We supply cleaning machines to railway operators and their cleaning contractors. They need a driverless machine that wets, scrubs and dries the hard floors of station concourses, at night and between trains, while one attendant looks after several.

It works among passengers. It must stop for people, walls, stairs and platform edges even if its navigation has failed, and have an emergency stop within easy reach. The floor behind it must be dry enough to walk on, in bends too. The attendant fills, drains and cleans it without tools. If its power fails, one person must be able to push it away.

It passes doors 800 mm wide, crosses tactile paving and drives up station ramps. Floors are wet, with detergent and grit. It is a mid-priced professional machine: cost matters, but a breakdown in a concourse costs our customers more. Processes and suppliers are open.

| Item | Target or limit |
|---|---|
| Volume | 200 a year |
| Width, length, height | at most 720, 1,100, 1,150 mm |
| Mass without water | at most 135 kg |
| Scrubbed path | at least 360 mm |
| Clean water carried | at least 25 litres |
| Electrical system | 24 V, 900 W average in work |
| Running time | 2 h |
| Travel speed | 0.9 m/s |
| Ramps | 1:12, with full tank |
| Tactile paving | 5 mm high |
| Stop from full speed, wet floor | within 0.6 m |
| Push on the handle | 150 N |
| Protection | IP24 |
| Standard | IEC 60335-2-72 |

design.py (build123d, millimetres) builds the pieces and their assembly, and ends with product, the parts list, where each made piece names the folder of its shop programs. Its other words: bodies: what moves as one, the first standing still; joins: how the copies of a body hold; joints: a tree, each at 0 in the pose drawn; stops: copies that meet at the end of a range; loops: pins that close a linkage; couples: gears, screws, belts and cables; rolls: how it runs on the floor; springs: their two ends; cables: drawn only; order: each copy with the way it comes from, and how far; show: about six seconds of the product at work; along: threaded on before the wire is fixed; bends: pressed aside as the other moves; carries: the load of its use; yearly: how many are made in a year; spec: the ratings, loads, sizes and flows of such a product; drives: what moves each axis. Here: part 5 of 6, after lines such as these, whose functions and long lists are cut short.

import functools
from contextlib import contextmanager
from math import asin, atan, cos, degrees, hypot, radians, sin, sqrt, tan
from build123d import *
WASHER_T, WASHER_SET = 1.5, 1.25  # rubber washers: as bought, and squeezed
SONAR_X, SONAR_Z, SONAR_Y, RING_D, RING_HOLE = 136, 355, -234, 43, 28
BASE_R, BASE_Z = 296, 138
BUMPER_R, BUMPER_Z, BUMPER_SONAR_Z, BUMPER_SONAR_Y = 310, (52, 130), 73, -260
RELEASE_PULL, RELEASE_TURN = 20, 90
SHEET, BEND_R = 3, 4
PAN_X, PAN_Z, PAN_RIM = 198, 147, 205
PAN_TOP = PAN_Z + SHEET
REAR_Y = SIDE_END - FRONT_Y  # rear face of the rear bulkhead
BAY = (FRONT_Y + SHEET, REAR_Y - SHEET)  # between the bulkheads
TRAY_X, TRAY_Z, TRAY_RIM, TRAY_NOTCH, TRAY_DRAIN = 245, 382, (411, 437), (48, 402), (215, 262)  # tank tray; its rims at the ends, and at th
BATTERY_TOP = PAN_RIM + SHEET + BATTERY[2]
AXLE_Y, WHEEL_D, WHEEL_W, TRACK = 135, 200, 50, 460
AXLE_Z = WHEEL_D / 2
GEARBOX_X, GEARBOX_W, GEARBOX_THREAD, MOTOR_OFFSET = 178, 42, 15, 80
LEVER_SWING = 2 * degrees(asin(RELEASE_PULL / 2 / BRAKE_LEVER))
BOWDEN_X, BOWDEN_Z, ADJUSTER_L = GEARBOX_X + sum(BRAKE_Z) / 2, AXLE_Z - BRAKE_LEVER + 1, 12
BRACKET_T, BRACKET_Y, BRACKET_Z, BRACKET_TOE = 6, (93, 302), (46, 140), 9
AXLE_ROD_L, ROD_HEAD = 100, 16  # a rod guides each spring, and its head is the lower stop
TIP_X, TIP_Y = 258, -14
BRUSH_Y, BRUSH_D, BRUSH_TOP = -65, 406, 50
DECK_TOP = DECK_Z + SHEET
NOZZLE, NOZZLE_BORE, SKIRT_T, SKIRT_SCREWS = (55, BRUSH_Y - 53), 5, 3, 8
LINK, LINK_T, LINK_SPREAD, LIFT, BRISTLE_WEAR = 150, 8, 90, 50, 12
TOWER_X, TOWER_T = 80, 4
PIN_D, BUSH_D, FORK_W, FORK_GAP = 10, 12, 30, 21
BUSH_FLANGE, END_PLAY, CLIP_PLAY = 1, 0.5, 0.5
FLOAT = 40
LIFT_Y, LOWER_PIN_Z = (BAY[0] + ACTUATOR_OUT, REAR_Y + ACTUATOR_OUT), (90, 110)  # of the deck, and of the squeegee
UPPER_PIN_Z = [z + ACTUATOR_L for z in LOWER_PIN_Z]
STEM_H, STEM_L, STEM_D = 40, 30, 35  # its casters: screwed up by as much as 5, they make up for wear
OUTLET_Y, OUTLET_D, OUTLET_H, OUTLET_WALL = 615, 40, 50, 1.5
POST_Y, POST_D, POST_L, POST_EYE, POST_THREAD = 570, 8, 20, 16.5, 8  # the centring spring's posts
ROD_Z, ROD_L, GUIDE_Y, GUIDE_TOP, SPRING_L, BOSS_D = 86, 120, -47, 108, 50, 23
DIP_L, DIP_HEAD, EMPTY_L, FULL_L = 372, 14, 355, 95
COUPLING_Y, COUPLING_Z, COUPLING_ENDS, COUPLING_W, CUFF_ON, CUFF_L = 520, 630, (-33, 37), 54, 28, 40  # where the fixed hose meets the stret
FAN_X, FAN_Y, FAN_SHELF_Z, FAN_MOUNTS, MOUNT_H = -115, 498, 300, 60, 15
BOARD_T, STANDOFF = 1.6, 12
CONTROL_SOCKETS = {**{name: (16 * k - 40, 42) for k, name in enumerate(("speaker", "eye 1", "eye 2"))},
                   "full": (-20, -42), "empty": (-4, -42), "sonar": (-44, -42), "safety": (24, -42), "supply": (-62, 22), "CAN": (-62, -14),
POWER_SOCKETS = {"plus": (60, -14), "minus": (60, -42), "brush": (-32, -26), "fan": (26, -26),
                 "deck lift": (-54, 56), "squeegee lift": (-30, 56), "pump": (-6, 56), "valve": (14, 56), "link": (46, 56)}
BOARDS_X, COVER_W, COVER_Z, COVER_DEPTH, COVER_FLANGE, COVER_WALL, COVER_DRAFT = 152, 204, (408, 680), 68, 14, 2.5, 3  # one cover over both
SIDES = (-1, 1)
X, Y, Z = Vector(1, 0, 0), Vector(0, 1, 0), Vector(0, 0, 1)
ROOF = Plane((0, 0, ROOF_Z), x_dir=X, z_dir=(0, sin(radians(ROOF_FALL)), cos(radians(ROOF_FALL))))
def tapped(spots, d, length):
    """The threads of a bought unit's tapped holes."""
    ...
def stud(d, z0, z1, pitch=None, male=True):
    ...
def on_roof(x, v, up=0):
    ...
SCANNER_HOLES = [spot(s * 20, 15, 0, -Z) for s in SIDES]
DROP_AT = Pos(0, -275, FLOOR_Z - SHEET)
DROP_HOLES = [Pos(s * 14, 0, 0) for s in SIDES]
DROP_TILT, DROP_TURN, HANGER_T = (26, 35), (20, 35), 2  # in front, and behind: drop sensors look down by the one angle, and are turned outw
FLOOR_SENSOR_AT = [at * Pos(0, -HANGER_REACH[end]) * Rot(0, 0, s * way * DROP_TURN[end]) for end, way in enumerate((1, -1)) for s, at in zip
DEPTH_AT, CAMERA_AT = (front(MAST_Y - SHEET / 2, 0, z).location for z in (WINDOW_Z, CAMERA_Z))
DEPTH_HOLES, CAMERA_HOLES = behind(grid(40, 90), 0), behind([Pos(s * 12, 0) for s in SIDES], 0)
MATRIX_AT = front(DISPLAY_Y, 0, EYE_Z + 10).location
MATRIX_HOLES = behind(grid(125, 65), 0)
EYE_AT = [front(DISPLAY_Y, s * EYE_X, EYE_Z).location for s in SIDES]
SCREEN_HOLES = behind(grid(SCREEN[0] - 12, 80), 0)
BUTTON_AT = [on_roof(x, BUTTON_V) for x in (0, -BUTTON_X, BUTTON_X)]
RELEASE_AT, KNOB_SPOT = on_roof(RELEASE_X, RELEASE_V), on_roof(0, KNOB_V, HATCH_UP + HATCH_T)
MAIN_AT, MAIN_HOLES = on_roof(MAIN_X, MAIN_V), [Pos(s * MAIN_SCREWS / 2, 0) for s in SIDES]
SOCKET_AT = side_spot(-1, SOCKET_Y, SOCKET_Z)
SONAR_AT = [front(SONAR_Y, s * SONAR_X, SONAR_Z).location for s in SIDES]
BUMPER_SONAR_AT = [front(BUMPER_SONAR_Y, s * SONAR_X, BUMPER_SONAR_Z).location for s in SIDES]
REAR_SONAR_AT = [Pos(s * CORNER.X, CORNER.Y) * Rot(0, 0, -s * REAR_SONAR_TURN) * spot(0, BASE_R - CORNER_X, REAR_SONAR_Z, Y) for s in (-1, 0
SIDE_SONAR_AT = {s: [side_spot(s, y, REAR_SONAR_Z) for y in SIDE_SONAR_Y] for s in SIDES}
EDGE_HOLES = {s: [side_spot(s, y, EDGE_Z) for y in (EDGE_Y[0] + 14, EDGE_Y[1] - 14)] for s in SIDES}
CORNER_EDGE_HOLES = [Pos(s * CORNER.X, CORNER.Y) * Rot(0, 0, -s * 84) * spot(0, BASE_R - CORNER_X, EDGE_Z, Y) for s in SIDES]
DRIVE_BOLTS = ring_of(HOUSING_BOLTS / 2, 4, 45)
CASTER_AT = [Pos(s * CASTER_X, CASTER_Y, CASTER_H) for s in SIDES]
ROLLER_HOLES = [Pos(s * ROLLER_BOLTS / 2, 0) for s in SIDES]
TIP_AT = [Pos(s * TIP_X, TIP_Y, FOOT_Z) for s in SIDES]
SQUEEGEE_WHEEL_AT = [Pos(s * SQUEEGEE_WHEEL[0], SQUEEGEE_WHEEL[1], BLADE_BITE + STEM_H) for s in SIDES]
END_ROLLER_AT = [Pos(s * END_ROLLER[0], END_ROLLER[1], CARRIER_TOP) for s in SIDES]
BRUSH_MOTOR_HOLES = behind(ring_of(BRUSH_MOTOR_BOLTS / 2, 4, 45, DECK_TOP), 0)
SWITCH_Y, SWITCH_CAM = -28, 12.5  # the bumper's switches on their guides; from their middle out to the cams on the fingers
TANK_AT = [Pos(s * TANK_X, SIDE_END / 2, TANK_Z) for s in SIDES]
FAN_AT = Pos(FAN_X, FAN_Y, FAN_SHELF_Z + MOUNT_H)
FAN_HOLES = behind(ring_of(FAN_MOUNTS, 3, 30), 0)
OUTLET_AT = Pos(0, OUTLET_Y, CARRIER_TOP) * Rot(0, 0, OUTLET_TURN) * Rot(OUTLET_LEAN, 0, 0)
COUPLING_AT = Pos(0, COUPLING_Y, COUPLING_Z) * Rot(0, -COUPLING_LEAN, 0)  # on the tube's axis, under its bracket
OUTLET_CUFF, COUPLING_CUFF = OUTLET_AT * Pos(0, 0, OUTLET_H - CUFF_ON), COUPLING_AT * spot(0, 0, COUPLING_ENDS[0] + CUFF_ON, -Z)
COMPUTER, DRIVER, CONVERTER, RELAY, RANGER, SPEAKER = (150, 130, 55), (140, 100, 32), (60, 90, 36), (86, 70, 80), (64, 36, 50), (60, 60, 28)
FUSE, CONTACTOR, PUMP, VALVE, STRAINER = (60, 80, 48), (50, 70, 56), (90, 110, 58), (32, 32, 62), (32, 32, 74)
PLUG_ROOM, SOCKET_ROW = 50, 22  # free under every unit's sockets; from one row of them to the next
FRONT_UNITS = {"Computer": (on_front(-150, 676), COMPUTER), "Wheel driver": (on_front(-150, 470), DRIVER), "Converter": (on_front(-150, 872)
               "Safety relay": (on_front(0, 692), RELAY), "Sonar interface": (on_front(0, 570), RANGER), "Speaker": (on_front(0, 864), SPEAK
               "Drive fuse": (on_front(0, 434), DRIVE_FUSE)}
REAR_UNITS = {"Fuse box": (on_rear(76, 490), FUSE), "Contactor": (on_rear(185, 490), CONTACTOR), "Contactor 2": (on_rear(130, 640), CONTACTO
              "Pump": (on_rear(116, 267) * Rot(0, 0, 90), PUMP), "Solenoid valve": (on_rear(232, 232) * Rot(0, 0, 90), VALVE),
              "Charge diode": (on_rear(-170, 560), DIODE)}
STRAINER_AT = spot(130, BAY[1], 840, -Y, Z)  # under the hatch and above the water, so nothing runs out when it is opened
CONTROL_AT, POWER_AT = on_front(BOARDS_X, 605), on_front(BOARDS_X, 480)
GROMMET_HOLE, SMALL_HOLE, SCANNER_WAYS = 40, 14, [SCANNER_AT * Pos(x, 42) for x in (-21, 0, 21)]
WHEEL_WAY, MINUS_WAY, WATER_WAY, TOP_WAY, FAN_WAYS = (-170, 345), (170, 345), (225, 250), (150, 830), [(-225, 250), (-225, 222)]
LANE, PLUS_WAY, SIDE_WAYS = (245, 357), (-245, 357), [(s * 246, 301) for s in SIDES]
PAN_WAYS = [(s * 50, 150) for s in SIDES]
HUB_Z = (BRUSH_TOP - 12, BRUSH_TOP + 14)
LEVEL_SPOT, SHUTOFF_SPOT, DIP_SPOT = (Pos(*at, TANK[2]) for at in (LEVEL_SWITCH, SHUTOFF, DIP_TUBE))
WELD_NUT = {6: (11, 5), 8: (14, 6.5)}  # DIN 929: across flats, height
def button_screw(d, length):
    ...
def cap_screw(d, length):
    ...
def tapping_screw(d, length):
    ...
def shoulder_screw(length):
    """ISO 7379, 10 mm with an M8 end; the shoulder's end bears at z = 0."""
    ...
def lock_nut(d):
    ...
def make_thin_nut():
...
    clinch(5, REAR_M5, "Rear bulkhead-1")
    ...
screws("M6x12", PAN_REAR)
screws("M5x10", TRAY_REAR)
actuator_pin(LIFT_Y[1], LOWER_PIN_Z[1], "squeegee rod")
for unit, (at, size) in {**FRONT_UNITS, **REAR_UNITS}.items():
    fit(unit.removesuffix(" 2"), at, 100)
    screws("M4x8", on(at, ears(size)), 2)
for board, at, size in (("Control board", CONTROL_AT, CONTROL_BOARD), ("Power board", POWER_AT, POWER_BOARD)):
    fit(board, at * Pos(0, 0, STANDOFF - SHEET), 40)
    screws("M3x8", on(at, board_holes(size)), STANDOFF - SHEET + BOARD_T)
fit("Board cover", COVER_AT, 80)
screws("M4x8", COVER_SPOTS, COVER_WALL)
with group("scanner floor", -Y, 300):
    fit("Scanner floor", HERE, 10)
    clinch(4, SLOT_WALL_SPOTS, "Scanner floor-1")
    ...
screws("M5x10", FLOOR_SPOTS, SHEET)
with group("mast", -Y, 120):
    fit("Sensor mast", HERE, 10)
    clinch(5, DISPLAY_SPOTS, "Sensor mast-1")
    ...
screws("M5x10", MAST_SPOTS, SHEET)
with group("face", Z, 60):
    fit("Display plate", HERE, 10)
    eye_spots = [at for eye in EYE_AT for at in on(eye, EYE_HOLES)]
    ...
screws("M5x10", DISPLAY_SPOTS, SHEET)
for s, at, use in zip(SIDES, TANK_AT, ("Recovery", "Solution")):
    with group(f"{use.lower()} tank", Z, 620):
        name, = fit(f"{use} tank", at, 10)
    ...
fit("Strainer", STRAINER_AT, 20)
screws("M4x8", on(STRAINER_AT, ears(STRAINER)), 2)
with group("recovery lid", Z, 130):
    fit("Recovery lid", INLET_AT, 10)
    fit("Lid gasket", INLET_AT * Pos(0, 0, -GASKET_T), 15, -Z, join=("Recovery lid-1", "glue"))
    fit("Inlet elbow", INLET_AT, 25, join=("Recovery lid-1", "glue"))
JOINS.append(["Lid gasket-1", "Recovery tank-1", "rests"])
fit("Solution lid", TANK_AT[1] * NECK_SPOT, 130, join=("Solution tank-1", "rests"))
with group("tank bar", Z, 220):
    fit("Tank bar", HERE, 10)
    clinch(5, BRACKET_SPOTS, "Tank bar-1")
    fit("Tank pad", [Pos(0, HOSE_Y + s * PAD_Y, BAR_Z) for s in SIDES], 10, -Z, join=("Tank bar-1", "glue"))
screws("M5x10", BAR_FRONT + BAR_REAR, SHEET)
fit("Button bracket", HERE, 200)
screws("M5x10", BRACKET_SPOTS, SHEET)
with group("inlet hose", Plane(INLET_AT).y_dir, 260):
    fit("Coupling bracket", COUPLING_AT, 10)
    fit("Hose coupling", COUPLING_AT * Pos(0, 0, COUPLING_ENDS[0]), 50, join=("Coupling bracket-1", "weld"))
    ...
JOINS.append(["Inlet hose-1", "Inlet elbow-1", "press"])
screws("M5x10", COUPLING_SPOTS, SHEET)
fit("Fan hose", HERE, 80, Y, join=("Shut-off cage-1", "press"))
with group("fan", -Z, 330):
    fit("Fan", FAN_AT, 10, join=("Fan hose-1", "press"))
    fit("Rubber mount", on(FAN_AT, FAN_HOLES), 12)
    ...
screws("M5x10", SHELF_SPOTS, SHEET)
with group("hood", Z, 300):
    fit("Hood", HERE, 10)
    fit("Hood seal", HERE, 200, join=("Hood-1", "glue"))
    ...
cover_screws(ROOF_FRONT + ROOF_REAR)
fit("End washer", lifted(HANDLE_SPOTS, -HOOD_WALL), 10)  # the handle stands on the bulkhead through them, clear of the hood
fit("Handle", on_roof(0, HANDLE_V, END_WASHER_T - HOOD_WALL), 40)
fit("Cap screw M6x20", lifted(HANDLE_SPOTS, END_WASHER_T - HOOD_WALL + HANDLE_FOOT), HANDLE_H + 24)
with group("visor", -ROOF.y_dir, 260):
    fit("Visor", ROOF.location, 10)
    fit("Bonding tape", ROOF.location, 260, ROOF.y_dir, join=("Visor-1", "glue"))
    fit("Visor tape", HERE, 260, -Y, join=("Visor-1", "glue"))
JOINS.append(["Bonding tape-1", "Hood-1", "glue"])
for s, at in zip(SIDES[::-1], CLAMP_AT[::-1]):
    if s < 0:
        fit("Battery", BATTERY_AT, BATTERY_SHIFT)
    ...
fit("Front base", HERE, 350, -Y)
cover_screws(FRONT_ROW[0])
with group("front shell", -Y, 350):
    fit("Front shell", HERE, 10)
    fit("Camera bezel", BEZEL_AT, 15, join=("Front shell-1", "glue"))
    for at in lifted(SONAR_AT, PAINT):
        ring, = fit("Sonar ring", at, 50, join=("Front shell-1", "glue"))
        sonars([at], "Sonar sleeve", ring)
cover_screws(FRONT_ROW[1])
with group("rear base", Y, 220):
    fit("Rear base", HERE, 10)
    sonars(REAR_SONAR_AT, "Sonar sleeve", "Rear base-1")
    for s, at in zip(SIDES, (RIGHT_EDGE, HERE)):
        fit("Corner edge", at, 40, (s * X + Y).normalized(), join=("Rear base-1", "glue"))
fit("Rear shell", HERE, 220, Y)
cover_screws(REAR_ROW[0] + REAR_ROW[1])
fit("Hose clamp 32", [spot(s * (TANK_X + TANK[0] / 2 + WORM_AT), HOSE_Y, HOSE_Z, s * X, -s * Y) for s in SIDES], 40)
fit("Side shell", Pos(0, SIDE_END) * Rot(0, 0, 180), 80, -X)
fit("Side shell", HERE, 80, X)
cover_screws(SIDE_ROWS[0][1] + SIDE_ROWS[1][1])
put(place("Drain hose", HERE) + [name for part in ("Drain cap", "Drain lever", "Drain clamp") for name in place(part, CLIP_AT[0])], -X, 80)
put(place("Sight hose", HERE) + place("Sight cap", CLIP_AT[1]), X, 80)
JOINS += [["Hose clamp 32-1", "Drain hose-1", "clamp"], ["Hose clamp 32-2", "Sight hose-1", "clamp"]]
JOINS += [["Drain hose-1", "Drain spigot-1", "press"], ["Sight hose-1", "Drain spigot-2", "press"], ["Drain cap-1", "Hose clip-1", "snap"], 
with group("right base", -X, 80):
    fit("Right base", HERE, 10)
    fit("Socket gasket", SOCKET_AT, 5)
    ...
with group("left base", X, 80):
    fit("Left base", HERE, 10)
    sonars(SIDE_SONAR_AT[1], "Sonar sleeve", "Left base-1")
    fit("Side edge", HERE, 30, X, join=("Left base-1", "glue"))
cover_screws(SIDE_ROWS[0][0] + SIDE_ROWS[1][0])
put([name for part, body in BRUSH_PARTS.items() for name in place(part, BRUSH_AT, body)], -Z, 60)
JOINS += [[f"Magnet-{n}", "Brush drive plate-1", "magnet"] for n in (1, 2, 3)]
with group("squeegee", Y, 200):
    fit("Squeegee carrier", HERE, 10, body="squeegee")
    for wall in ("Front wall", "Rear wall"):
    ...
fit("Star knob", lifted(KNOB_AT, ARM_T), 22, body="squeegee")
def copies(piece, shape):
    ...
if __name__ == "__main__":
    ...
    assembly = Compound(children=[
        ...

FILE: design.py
        *copies("Shoulder screw 10x10", shoulder_screw(LINK_T + BUSH_FLANGE + 2 * END_PLAY)),  # Shoulder screw 10x10
        *copies("Shoulder screw 10x12", shoulder_screw(12)),  # Shoulder screw 10x12
        *copies("Shoulder screw 10x100", shoulder_screw(AXLE_ROD_L)),  # Shoulder screw 10x100
        *copies("Shoulder screw 10x120", shoulder_screw(ROD_L)),  # Shoulder screw 10x120
        *copies("Dowel", make_dowel()),  # Dowel
        *copies("Spring pin", make_spring_pin()),  # Spring pin
        *copies("Magnet", make_magnet()),  # Magnet
        *copies("E-clip", make_e_clip()),  # E-clip
        *copies("Insert", make_insert()),  # Insert
        *copies("Standoff", make_standoff()),  # Standoff
        *copies("Clinch nut M4", clinch_nut(4)),  # Clinch nut M4
        *copies("Clinch nut M5", clinch_nut(5)),  # Clinch nut M5
        *copies("Clinch nut M6", clinch_nut(6)),  # Clinch nut M6

        *copies("Weld nut M6", weld_nut(6)),  # Weld nut M6
        *copies("Weld nut M8", weld_nut(8)),  # Weld nut M8
        *copies("Spring post", make_spring_post()),  # Spring post
        *copies("Lock nut M4", lock_nut(4)),  # Lock nut M4
        *copies("Lock nut M8", lock_nut(8)),  # Lock nut M8
        *copies("Thin nut M8", make_thin_nut()),  # Thin nut M8
        *copies("Thumb screw", make_thumb_screw()),  # Thumb screw
        *copies("Cap screw M5x50", cap_screw(5, 50)),  # Cap screw M5x50
        *copies("Cap screw M8x25", cap_screw(8, 25)),  # Cap screw M8x25
        *copies("Screw M3x12", button_screw(3, 12)),  # Screw M3x12
        *copies("Screw M3x8", button_screw(3, 8)),  # Screw M3x8
        *copies("Screw M4x16", button_screw(4, 16)),  # Screw M4x16
        *copies("Screw M4x8", button_screw(4, 8)),  # Screw M4x8
        *copies("Screw M5x10", button_screw(5, 10)),  # Screw M5x10
        *copies("Screw M5x12", button_screw(5, 12)),  # Screw M5x12
        *copies("Screw M5x30", button_screw(5, 30)),  # Screw M5x30
        *copies("Screw M5x8", button_screw(5, 8)),  # Screw M5x8
        *copies("Screw M6x12", button_screw(6, 12)),  # Screw M6x12
        *copies("Screw M8x12", button_screw(8, 12)),  # Screw M8x12
        *copies("Screw M8x16", button_screw(8, 16)),  # Screw M8x16
        *copies("Tapping screw 2.9x19", tapping_screw(2.9, 19)),  # Tapping screw 2.9x19
        *copies("Tapping screw 3.5x13", tapping_screw(3.5, 13)),  # Tapping screw 3.5x13
    ])


# ================================================================ Product
STEEL, STAINLESS, TURNED, SHEET_ALU, BAR_ALU = "mild steel S235", "stainless steel 304", "stainless steel 303", "aluminium 5052-H32", "aluminium 6061-T6"
WHITE, BLUE, POWDER = "#ececee paint", "#1466c8 paint", "dark grey paint"
WHEEL_DRIVE = "geared brushless motor 24 V 150 W, 3000 rpm, 30:1, hollow output shaft, with spring brake, its release lever and 1000-line encoder"
BRUSH_DRIVE = "geared DC motor 24 V 400 W, 3000 rpm, 15:1, sealed"
ACTUATOR = "self-locking linear actuator 24 V 30 W, 500 N (2000 N at rest), 10 mm/s, stroke 65, with adjustable end switches"
WHEEL, CASTER, ROLLER = "drive wheel 200 x 50, polyurethane, keyed bore 20", "swivel caster 100 x 32", "low swivel caster 50 x 20, 60 kg"
STEM_CASTER, DISTANCE = "fixed caster 35 x 14 with stem M8 x 30", "infrared distance switch 12 V 0.5 W with test input, IP65"
RELEASE = "turn-to-lock pull handle 22 mm with two Bowden cables and a normally closed contact"
BRUSH, SHUTOFF_UNIT = "disc brush 406 with gimbal centre and steel three-lug bayonet plate", "ball float shut-off with screen and 40 mm elbow, in a push-in seal"
DRAIN, SIGHT = "ribbed drain hose 25 with cuffs and lever cap", "ribbed sight hose 20 with cuffs and vented cap"
HINGE, SWITCH = "torque hinge 0.8 N m with 90 degree stop", "sealed lever microswitch 24 V, normally closed"
FULL, EMPTY = (f"float level switch {length} long, in a push-in seal" for length in (FULL_L, EMPTY_L))
DIP = f"dip tube {DIP_L} long with 8 mm hose tail, in a push-in seal"
MAIN = "battery main switch 32 V 150 A, lockable, with panel gasket, IP65"
AIR_HOSE, SAFETY_EDGE = "corrugated wire-reinforced suction hose 38 bore, bend radius 40, with cuffs", "self-adhesive safety edge 14 x 24 with monitored contacts, IP65"
PANEL_THREAD = stud(22, 0, -16, 1)


def made(folder, material, finish, **more):
    return {"folder": folder, "material": material, "finish": finish, **more}


def bought(name, finish, grams, **more):
    return {"bought": name, "finish": finish, "grams": grams, **more}


def stainless(name):
    return {"bought": name, "finish": STAINLESS, "material": STAINLESS}


def hinge(name, on, moves, at, axis, **more):
    return {"name": name, "type": "hinge", "on": on, "moves": moves, "at": at, "axis": axis, **more}


def slide(name, on, moves, at, axis, *limits, **more):
    return {"name": name, "type": "slide", "on": on, "moves": moves, "at": at, "axis": axis, "range": list(limits), **more}


def float_joint(name, k, lift):
    return {"name": f"{name} float", "type": "turn-slide", "on": "frame", "moves": f"{name} actuator", "at": (0, LIFT_Y[k], UPPER_PIN_Z[k]), "axis": Z, "about": X,
            "range": {"slide": [0, FLOAT], "turn": [-2, 2]}, "after": {f"{name} lift": lift}, "holds_by": "load"}


def link_end(link, y, z):
    side, up = LINKS[link]
    return (side * (TOWER_X + TOWER_T + 4), y, z + up)


def squeegee_link_end(link, y, z):
    side, up = SQUEEGEE_LINKS[link]
    return (side * (FORK_W / 2 + 4), y, z + up)


def side_joints(s):
    side, k = NAMED[s], SIDES.index(s)
    wheel = lambda name, on, at, **more: hinge(f"{side} {name}", on, f"{side} {name}", at.position, X, **more)
    return [wheel("wheel", "axle", Pos(s * TRACK / 2, AXLE_Y, AXLE_Z)),
            wheel("brake lever", "axle", Pos(s * BOWDEN_X, AXLE_Y + MOTOR_OFFSET, AXLE_Z), range=[0, LEVER_SWING]),
            hinge(f"{side} caster", "frame", f"{side} caster", (CASTER_AT[k] * Pos(0, 0, -17)).position, Z),
            wheel("caster wheel", f"{side} caster", CASTER_AT[k] * CASTER_AXLE),
            hinge(f"{side} front caster", "frame", f"{side} front caster", (TIP_AT[k] * Pos(0, 0, -8)).position, Z),
            wheel("front caster wheel", f"{side} front caster", TIP_AT[k] * ROLLER_AXLE),
            wheel("squeegee wheel", "squeegee", SQUEEGEE_WHEEL_AT[k] * STEM_AXLE),
            hinge(f"{side} end roller", "squeegee", f"{side} end roller", (END_ROLLER_AT[k] * Pos(0, 0, 6)).position, Z)]


LEAD_LINK, *OTHER_LINKS = LINKS
LEAD_SQUEEGEE_LINK, *OTHER_SQUEEGEE_LINKS = SQUEEGEE_LINKS
BRUSH_TURNS = 1080
HANGING = {"deck float.slide": 0, "squeegee float.slide": 0}  # off the floor, the upper pins lie at the foot of their slots
RELEASE_PARTS = ["Release case-1", "Release handle-1"]


class Run:
    """A cable's way: straight runs between corners, which are bent to three diameters."""

    def __init__(self, *start):
        self.corners = [Vector(*start)]

    def to(self, x=None, y=None, z=None):
        corner = Vector(*[old if new is None else new for old, new in zip(self.corners[-1], (x, y, z))])
        if (corner - self.corners[-1]).length > 0.1:
            self.corners.append(corner)
        return self

    def into(self, unit, across, stand=None, x=None, row=0, drop=PLUG_ROOM):
        """Up into a unit's socket; with stand, it first rises or falls that far in front of the bulkhead, at x or under the socket."""
        end = socket(unit, across, row)
        if stand:
            self.to(end.X if x is None else x, -stand).to(z=end.Z - drop)
        return self.to(end.X, end.Y, end.Z - drop).to(*end)

    def relay(self, name):
        """Past the mast, and into the safety relay's socket of that name."""
        k = RELAY_LEADS.index(name)
        across = 10 * (k // 3) - 35
        return self.into("Safety relay", across, 76 + 5 * (k % 9), 52 if across > 0 else -52, k % 3)

    def ranger(self, k):
        """Past the mast, and into the sonar interface."""
        across = 7 * (k % 8) - 24.5
        return self.into("Sonar interface", across, 72 + 4 * k, 46 if across > 0 else -46, k // 8)

    def plug(self, name, stand, outside=None):
        """Up under the boards' cover and into a socket; a lead from above comes down outside the cover, and drips off its loop."""
        end = BOARD_SOCKETS[name]
        if outside:
            self.to(end.X, -outside).to(z=UNDER_COVER)
        return self.to(end.X, -stand, UNDER_COVER).to(z=end.Z).to(*end)

    def lane(self, k, y, stand=70):
        """From y in the rear bay, forward along the left side, as the k-th of the leads round the main cable."""
        x, z = LANE[0] + 11 * cos(radians(30 * k)), LANE[1] + 11 * sin(radians(30 * k))
        return self.to(x, y, z).to(y=-stand)

    def right_lane(self, y, dx, dz):
        """From y in the rear bay, forward along the right side, over the battery's way out."""
        (x, z), front_z = FAN_WAYS[1], FAN_WAYS[0][1]
        return self.to(x + dx, y, z + dz).to(y=395).to(z=OVER_BATTERY).to(y=130).to(z=front_z + dz).to(y=-66 + dx).to(z=366)

    def side_way(self, side, dx, dz):
        """From inside a side's base cover, forward through the bulkhead."""
        x, z = SIDE_WAYS[SIDES.index(side)]
        return self.to(x + side * dx, 40, z + dz).to(y=-70).to(z=372)

    def cable(self, d, finish="black rubber", slack_from=None, slack_to=()):
        """slack_from: (body, point, direction) of an end that moves; the cable hangs free from there to the first corner. slack_to: such points after the last."""
        ways = [(b - a).normalized() for a, b in zip(self.corners, self.corners[1:])]
        through = [(self.corners[0], ways[0])]
        for corner, before, after in zip(self.corners[1:], ways, ways[1:]):
            lead = (3 * d + 0.5) * tan(radians(before.get_angle(after)) / 2)
            through += [(corner - before * lead, before), (corner + after * lead, after)] if lead > 0.5 else []
        through.append((self.corners[-1], ways[-1]))
        return {"d": d, "finish": finish, "through": ([list(slack_from)] if slack_from else []) + [["frame", point, way] for point, way in through] + list(slack_to)}


def socket(unit, across, row=0):
    at, (_, height, _) = {**FRONT_UNITS, **REAR_UNITS}[unit]
    return (at * Pos(across, -height / 2 - 6, 16 + row * SOCKET_ROW)).position


def out_of(unit, across, drop=PLUG_ROOM):
    start = socket(unit, across)
    return Run(start).to(z=start.Z - drop)


def off_board(name, stand, aside=0, low=0):
    """From a board's socket, down and out of the cover."""
    return Run(BOARD_SOCKETS[name] + X * aside).to(y=-stand).to(z=UNDER_COVER - low)


def wheel_cable(side, k, d, x, y):
    """From a motor, brake or encoder, up through the pan to the wheel driver."""
    (way_x, way_y), lane = PAN_WAYS[SIDES.index(side)], 9 * (k - 1)
    run = Run(way_x - side * lane, way_y, PAN_Z - 4).to(z=PAN_TOP + 15)
    run.to(y=125 - lane, z=230).to(z=WHEEL_WAY[1] + 5 * side).to(x=WHEEL_WAY[0] + lane).to(y=-18)
    return run.into("Wheel driver", 10 * k + 16 * side - 34, drop=26).cable(d, slack_from=("axle", Vector(side * x, AXLE_Y + MOTOR_OFFSET - y, AXLE_Z), -Y))


def under_floor(run, x):
    """Back under the scanner's floor, and up through its opening."""
    return run.to(x, BRUSH_Y - 55).to(z=368)


def behind_sonar(at, length=14):
    start, corner = ((at * Pos(0, 0, -11 - z)).position for z in (0, length))
    return Run(start).to(*corner)


def floor_lead(k):
    return Run(FLOOR_SENSOR_AT[k].position).to(z=FLOOR_SENSOR_AT[k].position.Z + 18)


def inside(at, depth=22):
    """From a safety edge in through its cover."""
    return Run(at.position).to(*(at * Pos(0, 0, -depth)).position)


def edge_jumper(side):
    """Puts a corner's edge in series with its side's, under the rear bulkhead."""
    end = EDGE_HOLES[side][1]
    run = inside(CORNER_EDGE_HOLES[SIDES.index(side)]).to(y=REAR_Y + 12, z=PAN_TOP - 6).to(y=REAR_Y - 20)
    return run.to(*(end * Pos(0, 0, -26)).position).to(*end.position).cable(3, YELLOW)


def main_switch_run(dx):
    """From a stud of the main switch to the rear bulkhead."""
    start, corner = ((MAIN_AT * Pos(dx, 0, -MAIN_DEPTH - z)).position for z in (0, 30))
    return Run(start).to(*corner).to(y=REAR_Y + 22, z=750)


def scanner_lead(k, x):
    way = SCANNER_WAYS[k].position
    return under_floor(Run(way + Vector(0, -17, 16)).to(y=way.Y).to(z=176), x)


def release_run(dx):
    start, corner = ((RELEASE_AT * Pos(dx, 0, z)).position for z in (-42, -72))
    return Run(start).to(*corner)


def bowden(side, x, y):
    """From the pull handle down the rear bay and under the pan; its sheath ends in the axle, its wire on a brake's lever."""
    run = release_run(side * WIRE_X).to(x, y, 720).to(z=250).to(side * BOWDEN_X, z=200).to(z=PAN_Z - 12).to(y=REAR_Y - 22)
    eye = Vector(side * BOWDEN_X, AXLE_Y + MOTOR_OFFSET - RELEASE_PULL / 2 + 4, BOWDEN_Z)
    hook = ("release yoke", (RELEASE_AT * Pos(side * WIRE_X, 0, YOKE_Z[0])).position, -ROOF.z_dir)
    return run.cable(5, slack_from=hook, slack_to=[*[["axle", Vector(eye.X, BRACKET_Y[1] + s * ADJUSTER_L, BOWDEN_Z), -Y] for s in (1, -1)], [f"{NAMED[side]} brake lever", eye, -Y]])


def button_run(k, dz):
    start = (BUTTON_AT[k] * Pos(0, 0, -42)).position
    return Run(start).to(*(start - ROOF.z_dir * ((start.Z - TOP_WAY[1] - dz) / ROOF.z_dir.Z)))


def charge_run(dy, dz):
    return Run(SOCKET_AT.position + Vector(42 - WASHER_SET, dy, dz))


def mast_run(at, across, stand):
    """From a unit on the mast or the display plate to the computer."""
    return Run(at).to(y=-stand).into("Computer", across, stand)


BOARD_SOCKETS = {f"{prefix}{name}": (at * Pos(*xy, STANDOFF - SHEET + BOARD_T)).position
                 for prefix, at, sockets in (("", CONTROL_AT, CONTROL_SOCKETS), ("power ", POWER_AT, POWER_SOCKETS)) for name, xy in sockets.items()}
RED, GREY, YELLOW, WATER = "red rubber", "grey rubber", "yellow rubber", "#cfe3ee rubber"
PLUS, MINUS, CHARGE_MINUS = ((BATTERY_AT * BATTERY_PLUG * Pos(0, y)).position for y in (16, 0, -16))
OVER_BATTERY, UNDER_COVER = BATTERY_TOP + 6, COVER_Z[0] - 18  # cables cross at these heights
(PUMP_X, _, PUMP_Z), (VALVE_X, _, VALVE_Z) = (REAR_UNITS[name][0].position for name in ("Pump", "Solenoid valve"))
PUMP_END, PUMP_INLET_Z = PUMP_X + PUMP[1] / 2 + 14, 2 * PUMP_Z - VALVE_Z
RELAY_LEADS = ["12 V", "charge pilot", "wheel driver", "floor 1", "floor 3", "bumper 1", "scanner", "drop", "control board",
               "right speed", "left speed", "edge 1", "stop", "start", "release", "floor 2", "floor 4", "bumper 2", "Contactor", "Contactor 2",
               "field select", "sonar guard", "edge 2"]

# Rails
#   24 V battery (LiFePO4, its own 125 A fuse behind the plug), through the main switch on the roof, to the fuse box: 100 A for the contactors,
#     10 A for the converter, 30 A for charging. The main switch cuts them all. An ideal diode keeps the battery's voltage off the charge socket.
#   24 V drives (behind two contactors in series, 16 mm2): the studs of the power board, and from them, still in 16 mm2, the 40 A drive fuse,
#     which guards the wheel driver and its 6 mm2 pair. 50 A rated; 96 A with everything at its limit (wheels 34, brush 40, fan 18, the rest 4).
#   12 V (converter, 10 A, switched on by the key): computer, control board, eyes, sonar interface and safety relay; through the relay the
#     contactors' coils and the drop sensors; through the computer the scanner and the screen.
#   5 V: the computer's ports feed 3D sensor, camera and matrix.
# Drivers and inputs
#   Wheel motors (8 A, 17 A peak), brakes (0.4 A) and encoders: wheel driver, three cables a side through the pan. Each encoder is looped on to the safety relay.
#   Brush motor (20 A, limited to 40 A, 30 A fuse, 6 mm2) and fan (13 A, limited to 18 A, 20 A fuse): a half bridge each on the power board, which also brakes the brush.
#   Pump (1 A) and valve (0.2 A): low-side MOSFETs on the power board. Lift actuators (1.3 A): two H-bridges on it.
#   Eleven ultrasonic transducers: sonar interface. Level switches, speaker, eyes: control board. Both are on CAN with computer and wheel driver.
# Stop circuit: all of it is wired to the safety relay, and none of it needs the computer.
#   Emergency stop: stop button (two channels), charge socket's pilot, brake release and the control board's watchdog. Both contactors drop, so wheels,
#     brush, fan and pump lose their supply, the brakes close and the valve shuts. The start button is the monitored reset, once both mirror contacts have reported open.
#   Protective stop: safe torque off, and the brakes close; the contactors stay in. The relay's run contact opens, and with it a gate on the control board,
#     which takes the enables from brush, fan, pump and valve. The robot restarts by itself 2 s after the input has cleared.
#   The relay reads speed and direction from both encoders, and by them selects the scanner's field and the inputs that count:
#     creep, to 0.1 m/s: no field, so that it can clean up to a wall. Bumper and the three front drop sensors (0.78 m ahead of the tyres) count in all three;
#     backing and turning on the spot, to 0.1 m/s at the tail's corners: the seven sonars of flanks and tail (0.3 m, which takes in the squeegee) and the two rear drop sensors;
#     the four safety edges on flanks and corners count always. Overspeed in any case is a stop.
#   Escape: while an input stays tripped, the relay allows 0.3 m at the creep away from it, with the opposite side's sensors in force, and stops any move toward it.
# Each entry is a sheathed lead with all its cores; only the supply's plus and minus are drawn apart
CABLES = [
    # Supply
    main_switch_run(-10).to(z=690).to(PLUS_WAY[0] - 5, REAR_Y + 12, 610).to(z=PLUS_WAY[1] - 6).to(y=340).to(y=PLUS.Y, z=PLUS.Z).to(*PLUS).cable(8, RED),
    main_switch_run(10).to(z=570).to(x=37).to(y=REAR_Y + 38, z=470).to(z=384).to(x=92).into("Fuse box", -16, row=1, drop=60).cable(8, RED),
    out_of("Fuse box", -8, 70).to(x=135).to(z=490).into("Contactor 2", 14).cable(8, RED),
    out_of("Contactor 2", -14).to(171, 500).to(z=399).into("Contactor", 14).cable(8, RED),
    out_of("Contactor", -14).to(LANE[0], 490, LANE[1]).to(y=-46).plug("power plus", 46).cable(8, RED),
    Run(MINUS).to(x=-250).to(y=104, z=312).to(x=MINUS_WAY[0] + 6).to(y=45, z=MINUS_WAY[1] + 4).to(y=-30).plug("power minus", 30).cable(8),
    off_board("power plus", 38, -7, 16).into("Drive fuse", 8, drop=42).cable(8, RED),
    out_of("Drive fuse", -8, 42).into("Wheel driver", 46, drop=40).cable(6, RED),
    off_board("power minus", 22, -7, 26).into("Wheel driver", 58, 46).cable(6),
    out_of("Fuse box", -20).lane(4, 474).into("Converter", 20, 108).cable(4, RED),
    off_board("power minus", 18, 7, 8).to(y=-98).into("Converter", 12, 98).cable(4),
    charge_run(-5, 4).to(x=PLUS_WAY[0] + 7).to(z=PLUS_WAY[1] + 3).to(y=REAR_Y + 12).to(z=479).into("Charge diode", 10).cable(5, RED),
    out_of("Charge diode", -10).to(-120, REAR_Y + 32).to(x=0).to(40, REAR_Y + 56).to(z=404).into("Fuse box", 4, row=1, drop=40).cable(5, RED),
    charge_run(5, 0).to(x=-240).to(y=150, z=CHARGE_MINUS.Z + 6).to(y=CHARGE_MINUS.Y, z=CHARGE_MINUS.Z).to(*CHARGE_MINUS).cable(5),
    out_of("Converter", -20).to(y=-62).into("Computer", 64, 62).cable(4),
    out_of("Converter", 4).to(y=-78).plug("supply", 44, 78).cable(4),
    button_run(1, 9).to(x=TOP_WAY[0] - 7).to(y=-96).into("Converter", -4, 96).cable(4),
    # Stop circuit
    out_of("Converter", -12).to(y=-84).relay("12 V").cable(4),
    button_run(0, 4).to(x=TOP_WAY[0] - 2).to(y=-80).relay("stop").cable(4, YELLOW),
    button_run(2, 1).to(x=TOP_WAY[0] + 6).to(y=-72).relay("start").cable(4, YELLOW),
    charge_run(-3, -5).to(x=FAN_WAYS[0][0] - 6).to(y=-84).to(z=372).relay("charge pilot").cable(3, YELLOW),
    release_run(0).to(226, 486, 700).to(z=400).lane(1, 486).relay("release").cable(3, YELLOW),
    out_of("Contactor", 0, 62).lane(3, 478).relay("Contactor").cable(4, YELLOW),
    out_of("Contactor 2", 0).to(236, 480).to(z=400).lane(2, 480).relay("Contactor 2").cable(4, YELLOW),
    out_of("Wheel driver", 34, 40).relay("wheel driver").cable(4, YELLOW),
    off_board("safety", 26, low=6).to(y=-74).relay("control board").cable(4, YELLOW),
    *[out_of("Wheel driver", 16 * s - 8, 44 + 3 * s).relay(f"{NAMED[s]} speed").cable(4, YELLOW) for s in SIDES],
    scanner_lead(1, -84).relay("scanner").cable(4, YELLOW),
    scanner_lead(2, 84).relay("field select").cable(4, YELLOW),
    Run(socket("Sonar interface", 24.5, 1)).to(z=510).to(x=58).relay("sonar guard").cable(4, YELLOW),
    *[inside(EDGE_HOLES[s][0], 30).to(y=52, z=200).to(z=262).side_way(s, 8, -6).relay(f"edge {k + 1}").cable(3, YELLOW) for k, s in enumerate(SIDES)],
    *[edge_jumper(s) for s in SIDES],
    under_floor(Run((DROP_AT * Pos(0, 10, -22)).position).to(y=-230), -73).relay("drop").cable(3, YELLOW),
    *[floor_lead(k).to(z=378).relay(f"floor {k + 1}").cable(3, YELLOW) for k in (0, 1)],
    floor_lead(2).to(y=452).right_lane(436, -7, -5).relay("floor 3").cable(3, YELLOW),
    floor_lead(3).to(x=256, z=215).lane(0, FLOOR_SENSOR_AT[3].position.Y).relay("floor 4").cable(3, YELLOW),
    *[Run(s * TIP_X, SWITCH_Y + 15, GUIDE_TOP + 5).to(y=-3).to(z=150).to(x=s * 150).to(z=300).to(y=-80, z=362).relay(f"bumper {k + 1}").cable(3, YELLOW) for k, s in enumerate(SIDES)],
    bowden(-1, -33, 432),
    bowden(1, 63, 482),
    # Drives
    *[wheel_cable(s, k, *lead) for s in SIDES for k, lead in enumerate(((7, 86, 39), (4, BOWDEN_X, 35), (5, 43, 24)))],
    Run(115, -135, 300).to(z=256).to(185, -100).to(z=350).to(150, -40).plug("power brush", 40).cable(9, slack_from=("deck", Vector(0, BRUSH_Y - 58, DECK_TOP + LIFT + 180), Z)),
    Run(FAN_X, FAN_Y, FAN_AT.position.Z - 80).to(z=190).to(-180, 446, 200).right_lane(446, 3, -4).to(x=120).plug("power fan", 36).cable(6),
    Run(100, 48, 358).to(x=MINUS_WAY[0] - 7, z=MINUS_WAY[1] + 7).to(y=-28).plug("power deck lift", 28).cable(4, slack_from=("deck actuator", Vector(45, LIFT_Y[0], UPPER_PIN_Z[0] - ACTUATOR_NECK), Z)),
    Run(110, 460, 358).lane(6, 460, 34).plug("power squeegee lift", 34).cable(4, slack_from=("squeegee actuator", Vector(45, LIFT_Y[1], UPPER_PIN_Z[1] - ACTUATOR_NECK), Z)),
    Run(PUMP_X - 20, REAR_Y + PUMP[2] / 2, PUMP_Z + 28).to(z=335).lane(7, 450, 40).plug("power pump", 40).cable(4),
    Run(VALVE_X, REAR_Y + VALVE[2], VALVE_Z).to(y=500).lane(9, 500, 28).plug("power valve", 28).cable(4),
    # Computer and boards
    Run(BOARD_SOCKETS["power link"]).to(y=-30).to(BOARD_SOCKETS["link"].X, z=BOARD_SOCKETS["link"].Z).to(*BOARD_SOCKETS["link"]).cable(5, GREY),
    off_board("CAN", 22).to(y=-66).into("Computer", 56, 66).cable(4, GREY),
    out_of("Computer", -60).to(y=-56).into("Wheel driver", 24, 56).cable(4, GREY),
    scanner_lead(0, -62).into("Computer", 48, 120).cable(4, "#2f6fb5 rubber"),
    mast_run(DEPTH_AT.position, 40, 126).cable(4),
    Run(CAMERA_AT.position).to(y=-132).to(-70, z=555).into("Computer", 32, 132).cable(4),
    mast_run(MATRIX_AT.position, 24, 88).cable(4, GREY),
    Run(on_roof(-60, -40, -28).position).to(*on_roof(-60, -40, -70).position).into("Computer", 16, 72).cable(5),
    # Sonars, level switches, lights and speaker
    under_floor(Run(-SONAR_X, BUMPER_SONAR_Y + 22, 150).to(z=178), -95).ranger(0).cable(3, GREY, ("bumper", BUMPER_SONAR_AT[0].position + Y * 11, Y)),
    under_floor(Run(SONAR_X, BUMPER_SONAR_Y + 22, 150).to(z=178), 95).ranger(6).cable(3, GREY, ("bumper", BUMPER_SONAR_AT[1].position + Y * 11, Y)),
    *[behind_sonar(at, 80).ranger(k).cable(3, GREY) for k, at in zip((1, 5), SONAR_AT)],
    behind_sonar(REAR_SONAR_AT[0]).to(-150, 576).to(x=150).lane(8, 516).ranger(2).cable(3, GREY),
    behind_sonar(REAR_SONAR_AT[1], 10).to(x=150).lane(10, 510).ranger(3).cable(3, GREY),
    behind_sonar(REAR_SONAR_AT[2]).lane(11, 503).ranger(4).cable(3, GREY),
    *[behind_sonar(at, 14 + 5 * n).to(y=at.position.Y - 30, z=300 + 5 * n).to(y=85).side_way(s, 4, 5 * n).ranger(first + n).cable(3, GREY)
      for s, first in zip(SIDES, (8, 12)) for n, at in enumerate(SIDE_SONAR_AT[s])],
    off_board("sonar", 22, low=4).to(y=-70).ranger(7).cable(4, GREY),
    *[Run((at * LEVEL_SPOT * Pos(0, 0, 8)).position).to(z=TOP_WAY[1] - 6 - 4 * k).to(x=TOP_WAY[0] + 5 * k).to(y=-40).plug(name, 32, 66).cable(4, GREY) for k, (at, name) in enumerate(zip(TANK_AT, ("full", "empty")))],
    *[Run(at.position - Y * (STANDOFF - SHEET)).to(y=-100).to(z=800).plug(f"eye {k + 1}", 46, 72).cable(3) for k, at in enumerate(EYE_AT)],
    Run((FRONT_UNITS["Speaker"][0] * Pos(0, -SPEAKER[1] / 2, 16)).position).to(z=786).plug("speaker", 46, 72).cable(3),
    # Hoses: dip tube, strainer, pump, valve and nozzle; their ear clamps are left out
    Run((TANK_AT[1] * DIP_SPOT * Pos(0, 19, DIP_HEAD)).position).to(y=290).to(y=BAY[1] - 18, z=STRAINER_AT.position.Z).to(x=STRAINER_AT.position.X + 30).cable(11, WATER),
    Run(STRAINER_AT.position + Y * 14).to(y=512).to(218, z=690).to(z=400).to(VALVE_X, REAR_Y + 18, PUMP_INLET_Z).to(x=PUMP_END).cable(11, WATER),
    Run(PUMP_END, REAR_Y + 18, VALVE_Z).to(x=VALVE_X - 30).cable(11, WATER),
    Run(110, -90, 318).to(170, -70).to(WATER_WAY[0], -70, WATER_WAY[1]).to(y=80).to(VALVE_X, 300, VALVE_Z).to(y=REAR_Y - 14).cable(11, WATER, ("deck", Vector(*NOZZLE, DECK_TOP + LIFT + 24), Z)),
    # The tank tray drains to the floor, behind the left wheel and ahead of the squeegee.
    Run(*TRAY_DRAIN, TRAY_Z - 24).to(z=BASE_Z).cable(15, WATER),
    # A wire-wound stretch hose, 470 long at rest between its two cuffs, which follows swing and lift; drawn smooth
    {"d": OUTLET_D + 4, "finish": "dark grey rubber", "through": [["squeegee", (OUTLET_CUFF * Pos(0, 0, CUFF_L)).position, Plane(OUTLET_AT).z_dir],
                                                                 ["frame", (COUPLING_CUFF * Pos(0, 0, CUFF_L)).position, Plane(COUPLING_AT).z_dir]]},
]


product = {
    "name": "Autonomous floor scrubber-dryer",
    "yearly": 200,
    "pieces": {
        "Floor pan": made("floor_pan", STEEL, POWDER),
        "Axle bracket": made("axle_bracket", STEEL, POWDER),
        "Axle lug": made("axle_lug", STEEL, POWDER),
        "Spring seat": made("spring_seat", STEEL, POWDER),
        "Axle spring": made("axle_spring", STAINLESS, STAINLESS),
        "Caster pad": made("caster_pad", STEEL, POWDER),
        "Rocker lug": made("rocker_lug", STEEL, POWDER),
        "Link tower": made("link_tower", STEEL, POWDER),
        "Front bulkhead": made("front_bulkhead", SHEET_ALU, "aluminium"),
        "Rear bulkhead": made("rear_bulkhead", SHEET_ALU, "aluminium"),
        "Tank tray": made("tank_tray", SHEET_ALU, "aluminium"),
        "Tank rail": made("tank_rail", BAR_ALU, "aluminium"),
        "Tank bar": made("tank_bar", SHEET_ALU, "aluminium"),
        "Button bracket": made("button_bracket", SHEET_ALU, "aluminium"),
        "Leg stiffener": made("leg_stiffener", BAR_ALU, "aluminium"),
        "Battery tray": made("battery_tray", STEEL, POWDER),
        "Battery clamp": made("battery_clamp", STAINLESS, STAINLESS),
        "Battery stop": made("battery_stop", SHEET_ALU, "aluminium"),
        "Static strap": made("static_strap", "rubber NR", "black rubber"),
        "Scanner floor": made("scanner_floor", SHEET_ALU, "black paint"),
        "Slot wall": made("slot_wall", SHEET_ALU, BLUE),
        "Sensor bracket": made("sensor_bracket", SHEET_ALU, "black paint"),
        "Rear sensor bracket": made("rear_sensor_bracket", SHEET_ALU, "black paint"),
        "Sensor mast": made("sensor_mast", SHEET_ALU, "black paint"),
        "Display plate": made("display_plate", SHEET_ALU, "black paint"),
        "Fan shelf": made("fan_shelf", SHEET_ALU, "aluminium"),
        "Coupling bracket": made("coupling_bracket", STAINLESS, STAINLESS),
        "Hose coupling": made("hose_coupling", STAINLESS, STAINLESS),
        "Actuator clevis": made("actuator_clevis", BAR_ALU, "aluminium"),
        "Actuator pin": made("actuator_pin", "phosphor bronze", "phosphor bronze"),
        "Rocker pin": made("rocker_pin", TURNED, STAINLESS),
        "Bearing housing": made("bearing_housing", BAR_ALU, "aluminium"),
        "Wheel shaft": made("wheel_shaft", TURNED, STAINLESS),
        "Seal sleeve": made("seal_sleeve", TURNED, STAINLESS),
        "End washer": made("end_washer", STAINLESS, STAINLESS),
        "Deck plate": made("deck_plate", STAINLESS, STAINLESS),
        "Deck rim": made("deck_rim", STAINLESS, STAINLESS),
        "Deck skirt": made("deck_skirt", "rubber NR", "black rubber"),
        "Skirt band": made("skirt_band", STAINLESS, STAINLESS),
        "Deck tower": made("deck_tower", STAINLESS, STAINLESS),
        "Deck lug": made("deck_lug", STAINLESS, STAINLESS),
        "Nozzle": made("nozzle", STAINLESS, STAINLESS),
        "Link": made("link", STAINLESS, STAINLESS),
        "Brush hub": made("brush_hub", BAR_ALU, "aluminium"),
        "Rocker": made("rocker", BAR_ALU, "aluminium"),
        "Squeegee link": made("squeegee_link", STAINLESS, STAINLESS),
        "Squeegee arm": made("squeegee_arm", STAINLESS, STAINLESS),
        "Arm keel": made("arm_keel", STAINLESS, STAINLESS),
        "Swing pin": made("swing_pin", STAINLESS, STAINLESS),
        "Squeegee carrier": made("squeegee_carrier", STAINLESS, STAINLESS),
        "Front wall": made("front_wall", STAINLESS, STAINLESS),
        "Rear wall": made("rear_wall", STAINLESS, STAINLESS),
        "Front blade": made("front_blade", "rubber NR", "#b5412f rubber"),
        "Rear blade": made("rear_blade", "rubber NR", "#b5412f rubber"),
        "Front band": made("front_band", STAINLESS, STAINLESS),
        "Rear band": made("rear_band", STAINLESS, STAINLESS),
        "Suction outlet": made("suction_outlet", STAINLESS, STAINLESS),
        "End roller": made("end_roller", "acetal (POM)", "black plastic"),
        "Bumper guide": made("bumper_guide", "acetal (POM)", "black plastic"),
        "Right bumper block": made("right_bumper_block", "ABS", "black plastic"),
        "Left bumper block": made("left_bumper_block", "ABS", "black plastic"),
        "Bumper hoop": made("bumper_hoop", STAINLESS, STAINLESS),
        "Bumper spring": made("bumper_spring", STAINLESS, STAINLESS),
        "Centring spring": made("centring_spring", STAINLESS, STAINLESS),
        "Recovery tank": made("recovery_tank", "HDPE", "grey plastic"),
        "Solution tank": made("solution_tank", "HDPE", "#dfe6e8 plastic"),
        "Drain spigot": made("drain_spigot", "HDPE", "grey plastic"),
        "Outlet spigot": made("outlet_spigot", BAR_ALU, "aluminium"),
        "Recovery lid": made("recovery_lid", "PVC", "dark grey plastic"),
        "Solution lid": made("solution_lid", "PVC", "#1466c8 plastic"),
        "Lid gasket": made("lid_gasket", "foam", "black rubber"),
        "Control board": made("control_board", "FR4", "green plastic"),

        "Power board": made("power_board", "FR4", "green plastic"),
        "Board cover": made("board_cover", "ABS V0", "grey plastic"),
        "Eye board": made("eye_board", "FR4", "black plastic"),
        "Eye lens": made("eye_lens", "resin", "#2468ff plastic"),
        "Front shell": made("front_shell", "ABS", WHITE),
        "Side shell": made("side_shell", "ABS", WHITE),
        "Rear shell": made("rear_shell", "ABS", WHITE),
        "Front base": made("front_base", "ABS", BLUE),
        "Right base": made("right_base", "ABS", BLUE),
        "Left base": made("left_base", "ABS", BLUE),
        "Rear base": made("rear_base", "ABS", BLUE),
        "Bumper": made("bumper", "ABS", BLUE),
        "Hood": made("hood", "ABS", "#141416 plastic"),
        "Visor": made("visor", "PC", "clear #101014"),
        "Hatch": made("hatch", "ABS", "#141416 plastic"),
        "Hatch gasket": made("hatch_gasket", "foam", "black rubber"),
        "Hood seal": made("hood_seal", "foam", "black rubber"),
        "Camera bezel": made("camera_bezel", "PA12", "black plastic"),
        "Sonar ring": made("sonar_ring", "PA12", "#1c5f9e paint"),
        "Hose clip": made("hose_clip", "PA12", "dark grey plastic"),
        "Wheel gearbox": bought(WHEEL_DRIVE, "aluminium", 1300, threads=tapped(DRIVE_BOLTS, 8, GEARBOX_THREAD)),
        "Wheel gearbox output": bought(WHEEL_DRIVE, "steel", 550),
        "Wheel motor": bought(WHEEL_DRIVE, "black paint", 1300),
        "Wheel brake": bought(WHEEL_DRIVE, "zinc steel", 500),
        "Brake lever": bought(WHEEL_DRIVE, "zinc steel", 70),
        "Bowden adjuster": bought("Bowden cable adjuster M8 x 12", "brass", 8, material="brass", threads=stud(8, 0, -ADJUSTER_L)),
        "Wheel encoder": bought(WHEEL_DRIVE, "black plastic", 60),
        "Wheel centre": bought(WHEEL, "aluminium", 1000),
        "Tyre": bought(WHEEL, "grey rubber", 520),
        "Bearing inner ring": {"bought": "BEARING 6204"},
        "Bearing outer ring": {"bought": "BEARING 6204"},
        "Shaft seal": bought("radial shaft seal 25 x 40 x 7", "black rubber", 8, material="rubber NBR"),
        "Key 6x6x28": bought("parallel key DIN 6885 A 6 x 6 x 28", STAINLESS, 8, material=STAINLESS),
        "Key 6x6x20": bought("parallel key DIN 6885 A 6 x 6 x 20", STAINLESS, 5, material=STAINLESS),
        "Caster plate": bought(CASTER, "zinc steel", 350),
        "Caster fork": bought(CASTER, "zinc steel", 300),
        "Caster wheel": bought(CASTER, "grey rubber", 260),
        "Roller plate": bought(ROLLER, STAINLESS, 65, threads=tapped(ROLLER_HOLES, 5, 6)),
        "Roller fork": bought(ROLLER, STAINLESS, 70),
        "Roller wheel": bought(ROLLER, "grey rubber", 50),
        "Stem fork": bought(STEM_CASTER, STAINLESS, 45, threads=stud(8, 0, STEM_L)),
        "Stem wheel": bought(STEM_CASTER, "grey rubber", 16),
        "Brush gearmotor": bought(BRUSH_DRIVE, "black paint", 6200, threads=tapped(BRUSH_MOTOR_HOLES, 8, 14)),
        "Brush gearmotor output": bought(BRUSH_DRIVE, "steel", 500, threads=stud(8, HUB_Z[0] + 1, HUB_Z[0] + 19, male=False)),
        "Brush centre": bought(BRUSH, "white plastic", 150),
        "Gimbal ring": bought(BRUSH, "white plastic", 70),
        "Brush block": bought(BRUSH, "dark grey plastic", 1400),
        "Bristles": bought(BRUSH, "#d9d9d2 plastic", 600),
        "Brush drive plate": bought(BRUSH, "zinc steel", 125, material=STEEL),
        "Handle": bought("bridge handle, 300 between M6 counterbores", "black paint", 480, material=BAR_ALU),
        "Inlet hose": bought(AIR_HOSE + ", 450 long", "dark grey rubber", 195, material="TPU"),
        "Fan hose": bought(AIR_HOSE + ", 500 long", "dark grey rubber", 220, material="TPU"),
        "Hose cuff": bought("screw-on cuff for a 40 mm stretch hose", "black rubber", 30, material="rubber EPDM"),
        "Hose clamp 46": bought("worm-drive hose clamp DIN 3017, 32 to 50", STAINLESS, 20, material=STAINLESS),
        "Hose clamp 32": bought("worm-drive hose clamp DIN 3017, 25 to 40", STAINLESS, 18, material=STAINLESS),
        "Cap screw M6x20": stainless("ISO4762 M6x20"),
        "Actuator case": bought(ACTUATOR, "aluminium", 750),
        "Actuator rod": bought(ACTUATOR, STAINLESS, 150),
        "Star knob": bought("star knob 40 with stainless stud M8 x 20", "black plastic", 32, threads=stud(8, 0, -20)),
        "Fan": bought("two-stage bypass suction fan 24 V 300 W", "zinc steel", 2100, threads=tapped(FAN_HOLES, 5, 10)),
        "Muffler": bought("foam-lined exhaust muffler with 40 mm push-on cuff and spigot", "black rubber", 120, material="rubber EPDM"),
        "Exhaust elbow": bought("moulded hose elbow 38 bore, 90 degrees, cut to length", "black rubber", 110, material="rubber EPDM"),
        "Rubber mount": bought("anti-vibration mount 15 x 15, M5 male and female", "black rubber", 9, threads=stud(5, 0, -8) + stud(5, MOUNT_H, MOUNT_H - 7, male=False)),
        "Inlet elbow": bought("hose elbow 40", "grey plastic", 45, material="PVC"),
        "Shut-off cage": bought(SHUTOFF_UNIT, "grey plastic", 130),
        "Shut-off seal": bought(SHUTOFF_UNIT, "black rubber", 14, material="rubber EPDM"),
        "Shut-off ball": bought(SHUTOFF_UNIT, "white plastic", 8, rattles=True),
        "Debris basket": bought("strainer basket 106 x 110", STAINLESS, 150, material=STAINLESS),
        "Full switch": bought(FULL, "white plastic", 15, material="PP"),
        "Full switch seal": bought(FULL, "black rubber", 6, material="rubber EPDM"),
        "Empty switch": bought(EMPTY, "white plastic", 35, material="PP"),
        "Empty switch seal": bought(EMPTY, "black rubber", 6, material="rubber EPDM"),
        "Dip tube": bought(DIP, "white plastic", 25, material="PP"),
        "Dip tube seal": bought(DIP, "black rubber", 6, material="rubber EPDM"),
        "Tank pad": bought("self-adhesive foam pad 60 x 40 x 20", "black rubber", 4, material="foam"),
        "Drain hose": bought(DRAIN, "black rubber", 160, material="rubber EPDM"),
        "Drain cap": bought(DRAIN, "black plastic", 50, material="PP"),
        "Drain lever": bought(DRAIN, "#c62f35 plastic", 8, material="PP"),
        "Drain clamp": bought(DRAIN, STAINLESS, 18, material=STAINLESS),
        "Sight hose": bought(SIGHT, "#e4e8e6 rubber", 130, material="silicone"),
        "Sight cap": bought(SIGHT, "#2b2f38 plastic", 25, material="PP"),
        "Pump": bought("self-priming diaphragm pump 24 V 20 W, 1.5 L/min", "black plastic", 600),
        "Solenoid valve": bought("solenoid valve 24 V 5 W, normally closed", "black plastic", 140),
        "Strainer": bought("strainer with screw-off bowl, 50 mesh", "white plastic", 60),
        "Battery": bought("LiFePO4 battery 24 V 100 Ah with protection board, thermistor, 125 A fuse and keyed plug, IP54", "dark grey plastic", 23000),
        "Fuse box": bought("covered fuse box 32 V with fuses of 100 A, 30 A and 10 A", "black plastic", 160),
        "Drive fuse": bought("covered MIDI fuse holder 32 V with a 40 A fuse", "black plastic", 45),
        "Charge diode": bought("ideal diode module 32 V 40 A, potted", "aluminium", 120),
        "Main switch": bought(MAIN, "black plastic", 190),
        "Main switch knob": bought(MAIN, "red plastic", 20),
        "Contactor": bought("DC contactor 100 A with 12 V coil and mirror contact", "black plastic", 400),
        "Computer": bought("fanless navigation computer 12 V 30 W with Wi-Fi and inertial sensor", "aluminium", 1400),
        "Wheel driver": bought("dual brushless motor driver 24 V 2 x 20 A with safe torque off, brake outputs, encoder loop-through and CAN", "#2f4f7f paint", 550),
        "Converter": bought("DC-DC converter 24 V to 12 V, 120 W, with remote switch", "aluminium", 300),
        "Safety relay": bought("configurable two-channel safety relay 12 V 6 W with 24 inputs, two encoder inputs for speed and direction, field-select outputs, automatic and monitored reset and feedback loop", "yellow plastic", 420),
        "Sonar interface": bought("twelve-channel ultrasonic safety module 12 V 1 W with transducer drivers, amplifiers, two protective-field outputs and CAN, IP54", "black plastic", 120),
        "Speaker": bought("loudspeaker 8 ohm 3 W", "black plastic", 70),
        "Scanner": bought("2D laser scanner 12 V 4 W, 270 degrees, with Ethernet, field-select inputs and two protective-field outputs, IP65", "#3a3632 plastic", 130, threads=tapped(SCANNER_HOLES, 3, 7)),
        "Drop sensor": bought(f"{DISTANCE}, 44 high, looking {DROP_TILT[0]} degrees down", "black plastic", 25, threads=tapped(DROP_HOLES, 3, 8)),
        "Floor sensor": bought(f"{DISTANCE}, 26 high, looking {DROP_TILT[0]} degrees down", "black plastic", 20, threads=tapped(DROP_HOLES, 3, 8)),
        "Rear floor sensor": bought(f"{DISTANCE}, 26 high, looking {DROP_TILT[1]} degrees down", "black plastic", 20, threads=tapped(DROP_HOLES, 3, 8)),
        "Depth sensor": bought("3D range sensor 5 V 4 W, USB, IP65", "#23262b paint", 400, threads=tapped(DEPTH_HOLES, 4, 9)),
        "Camera": bought("wide-angle camera 5 V 1 W, USB, IP65", "black paint", 90, threads=tapped(CAMERA_HOLES, 3, 7)),
        "Ultrasonic sensor": bought("sealed ultrasonic transducer 40 kHz with screened lead", "aluminium", 4),
        "Sonar sleeve": bought("rubber sleeve 12 x 20 for an ultrasonic sensor", "black rubber", 3, material="rubber EPDM"),
        "Bumper sleeve": bought("rubber sleeve 12 x 14 for an ultrasonic sensor", "black rubber", 0.6, material="rubber EPDM"),
        "Side edge": bought(SAFETY_EDGE + ", 310 long", "black rubber", 70, material="rubber EPDM"),
        "Corner edge": bought(SAFETY_EDGE + ", 210 long", "black rubber", 50, material="rubber EPDM"),
        "LED matrix": bought("dot matrix display module P5, 32 x 16, 5 V 8 W", "#1c1c1e plastic", 130, threads=tapped(MATRIX_HOLES, 3, 7)),
        "Touch screen": bought("7 inch touch screen 12 V 6 W with panel gasket", "#2b3440 plastic", 550, threads=tapped(SCREEN_HOLES, 3, 6.5)),
        "Stop button": bought("emergency stop button 22 mm, two normally closed contacts", "red plastic", 60, threads=PANEL_THREAD),
        "Key switch": bought("key switch 22 mm, 24 V 10 A", "chrome", 60, threads=PANEL_THREAD),
        "Start button": bought("push button 22 mm, 24 V", "green plastic", 35, threads=PANEL_THREAD),
        "Charge socket": bought("charging socket 29 V 30 A with pilot contact and cap", "black plastic", 45, threads=PANEL_THREAD),
        "Release case": bought(RELEASE, "black plastic", 110, threads=PANEL_THREAD),
        "Release yoke": bought(RELEASE, STAINLESS, 5),
        "Release handle": bought(RELEASE, "yellow plastic", 40),
        "Panel nut": bought("panel nut M22 x 1", "black plastic", 3, threads=stud(22, 0, 5, 1, male=False)),
        "Hinge fixed leaf": bought(HINGE, "black paint", 35),
        "Hinge moving leaf": bought(HINGE, "black paint", 25),
        "Hatch knob": bought("mushroom knob 25 with M4 bush", "black plastic", 8, threads=stud(4, 0, 14, male=False)),
        "Microswitch": bought(SWITCH, "black plastic", 7),
        "Switch lever": bought(SWITCH, STAINLESS, 0.4, material="stainless spring steel 301", flexible=True),
        "Cover washer": bought("sealing washer 5 x 10 x 1.5", "black rubber", 0.1, material="rubber EPDM"),
        "Socket gasket": bought("panel gasket 22 x 28 x 1.5", "black rubber", 0.3, material="rubber EPDM"),
        "Bonding tape": bought("double-sided acrylic foam tape 12 x 0.8", "black rubber", 7, material="foam"),
        "Visor tape": bought("self-adhesive foam tape 10 x 3", "black rubber", 3, material="foam"),
        "Small grommet": bought("cable grommet for a 14 mm hole", "black rubber", 1, material="rubber EPDM"),
        "Grommet": bought("cable grommet for a 40 mm hole", "black rubber", 5, material="rubber EPDM"),
        "Hose grommet": bought("grommet for a 60 mm hole", "black rubber", 8, material="rubber EPDM"),
        "Bush 10": bought("flanged polymer bush 10 x 12 x 9", "#d8c85a plastic", 1, material="acetal (POM)"),
        "Bush 20": bought("flanged polymer bush 20 x 22 x 12", "#d8c85a plastic", 2, material="acetal (POM)"),
        "Shoulder screw 10x10": bought("shoulder screw ISO 7379 10 x 10, M8", STAINLESS, 21, material=STAINLESS, threads=stud(8, 0, -13)),
        "Shoulder screw 10x12": bought("shoulder screw ISO 7379 10 x 12, M8", STAINLESS, 22, material=STAINLESS, threads=stud(8, 0, -13)),
        "Shoulder screw 10x100": bought("shoulder screw ISO 7379 10 x 100, M8", STAINLESS, 76, material=STAINLESS, threads=stud(8, 0, -13)),
        "Shoulder screw 10x120": bought("shoulder screw ISO 7379 10 x 120, M8", STAINLESS, 88, material=STAINLESS, threads=stud(8, 0, -13)),
        "Dowel": stainless("ISO2338 8x24"),
        "Spring pin": bought("spring pin ISO 8752 6 x 10", STAINLESS, 1.4, material="stainless spring steel 301"),
        "Magnet": {"bought": "MAGNET 15x4"},
        "E-clip": stainless("DIN6799 8"),
        "Insert": {"bought": "INSERT M8x12"},
        "Standoff": {"bought": f"STANDOFF M3x{STANDOFF}"},
        "Clinch nut M4": stainless("CLINCH M4"),
        "Clinch nut M5": stainless("CLINCH M5"),
        "Clinch nut M6": stainless("CLINCH M6"),
        "Weld nut M6": bought("weld nut DIN 929 M6", POWDER, 3, material=STEEL, threads=stud(6, -0.7, WELD_NUT[6][1], male=False)),
        "Weld nut M8": bought("weld nut DIN 929 M8", STAINLESS, 6, material=STAINLESS, threads=stud(8, -0.7, WELD_NUT[8][1], male=False)),
        "Spring post": bought("spring post M6, 20 high, with eye", STAINLESS, 10, material=STAINLESS, threads=stud(6, 0, -POST_THREAD)),
        "Lock nut M4": stainless("ISO10511 M4"),
        "Lock nut M8": stainless("ISO7040 M8"),
        "Thin nut M8": stainless("ISO4035 M8"),
        "Thumb screw": bought("flat knurled thumb screw DIN 653 M5 x 10", STAINLESS, 11, material=STAINLESS, threads=stud(5, 0, -10)),
        "Cap screw M5x50": stainless("ISO4762 M5x50"),
        "Cap screw M8x25": stainless("ISO4762 M8x25"),
        "Screw M3x12": stainless("ISO7380 M3x12"),
        "Screw M3x8": stainless("ISO7380 M3x8"),
        "Screw M4x16": stainless("ISO7380 M4x16"),
        "Screw M4x8": stainless("ISO7380 M4x8"),
        "Screw M5x10": stainless("ISO7380 M5x10"),
        "Screw M5x12": stainless("ISO7380 M5x12"),
        "Screw M5x30": stainless("ISO7380 M5x30"),
        "Screw M5x8": stainless("ISO7380 M5x8"),
        "Screw M6x12": stainless("ISO7380 M6x12"),
        "Screw M8x12": stainless("ISO7380 M8x12"),
        "Screw M8x16": stainless("ISO7380 M8x16"),
        "Tapping screw 2.9x19": stainless("TAPPING 2.9x19"),
        "Tapping screw 3.5x13": stainless("TAPPING 3.5x13"),
    },
    "bodies": BODIES,
    "joins": JOINS,
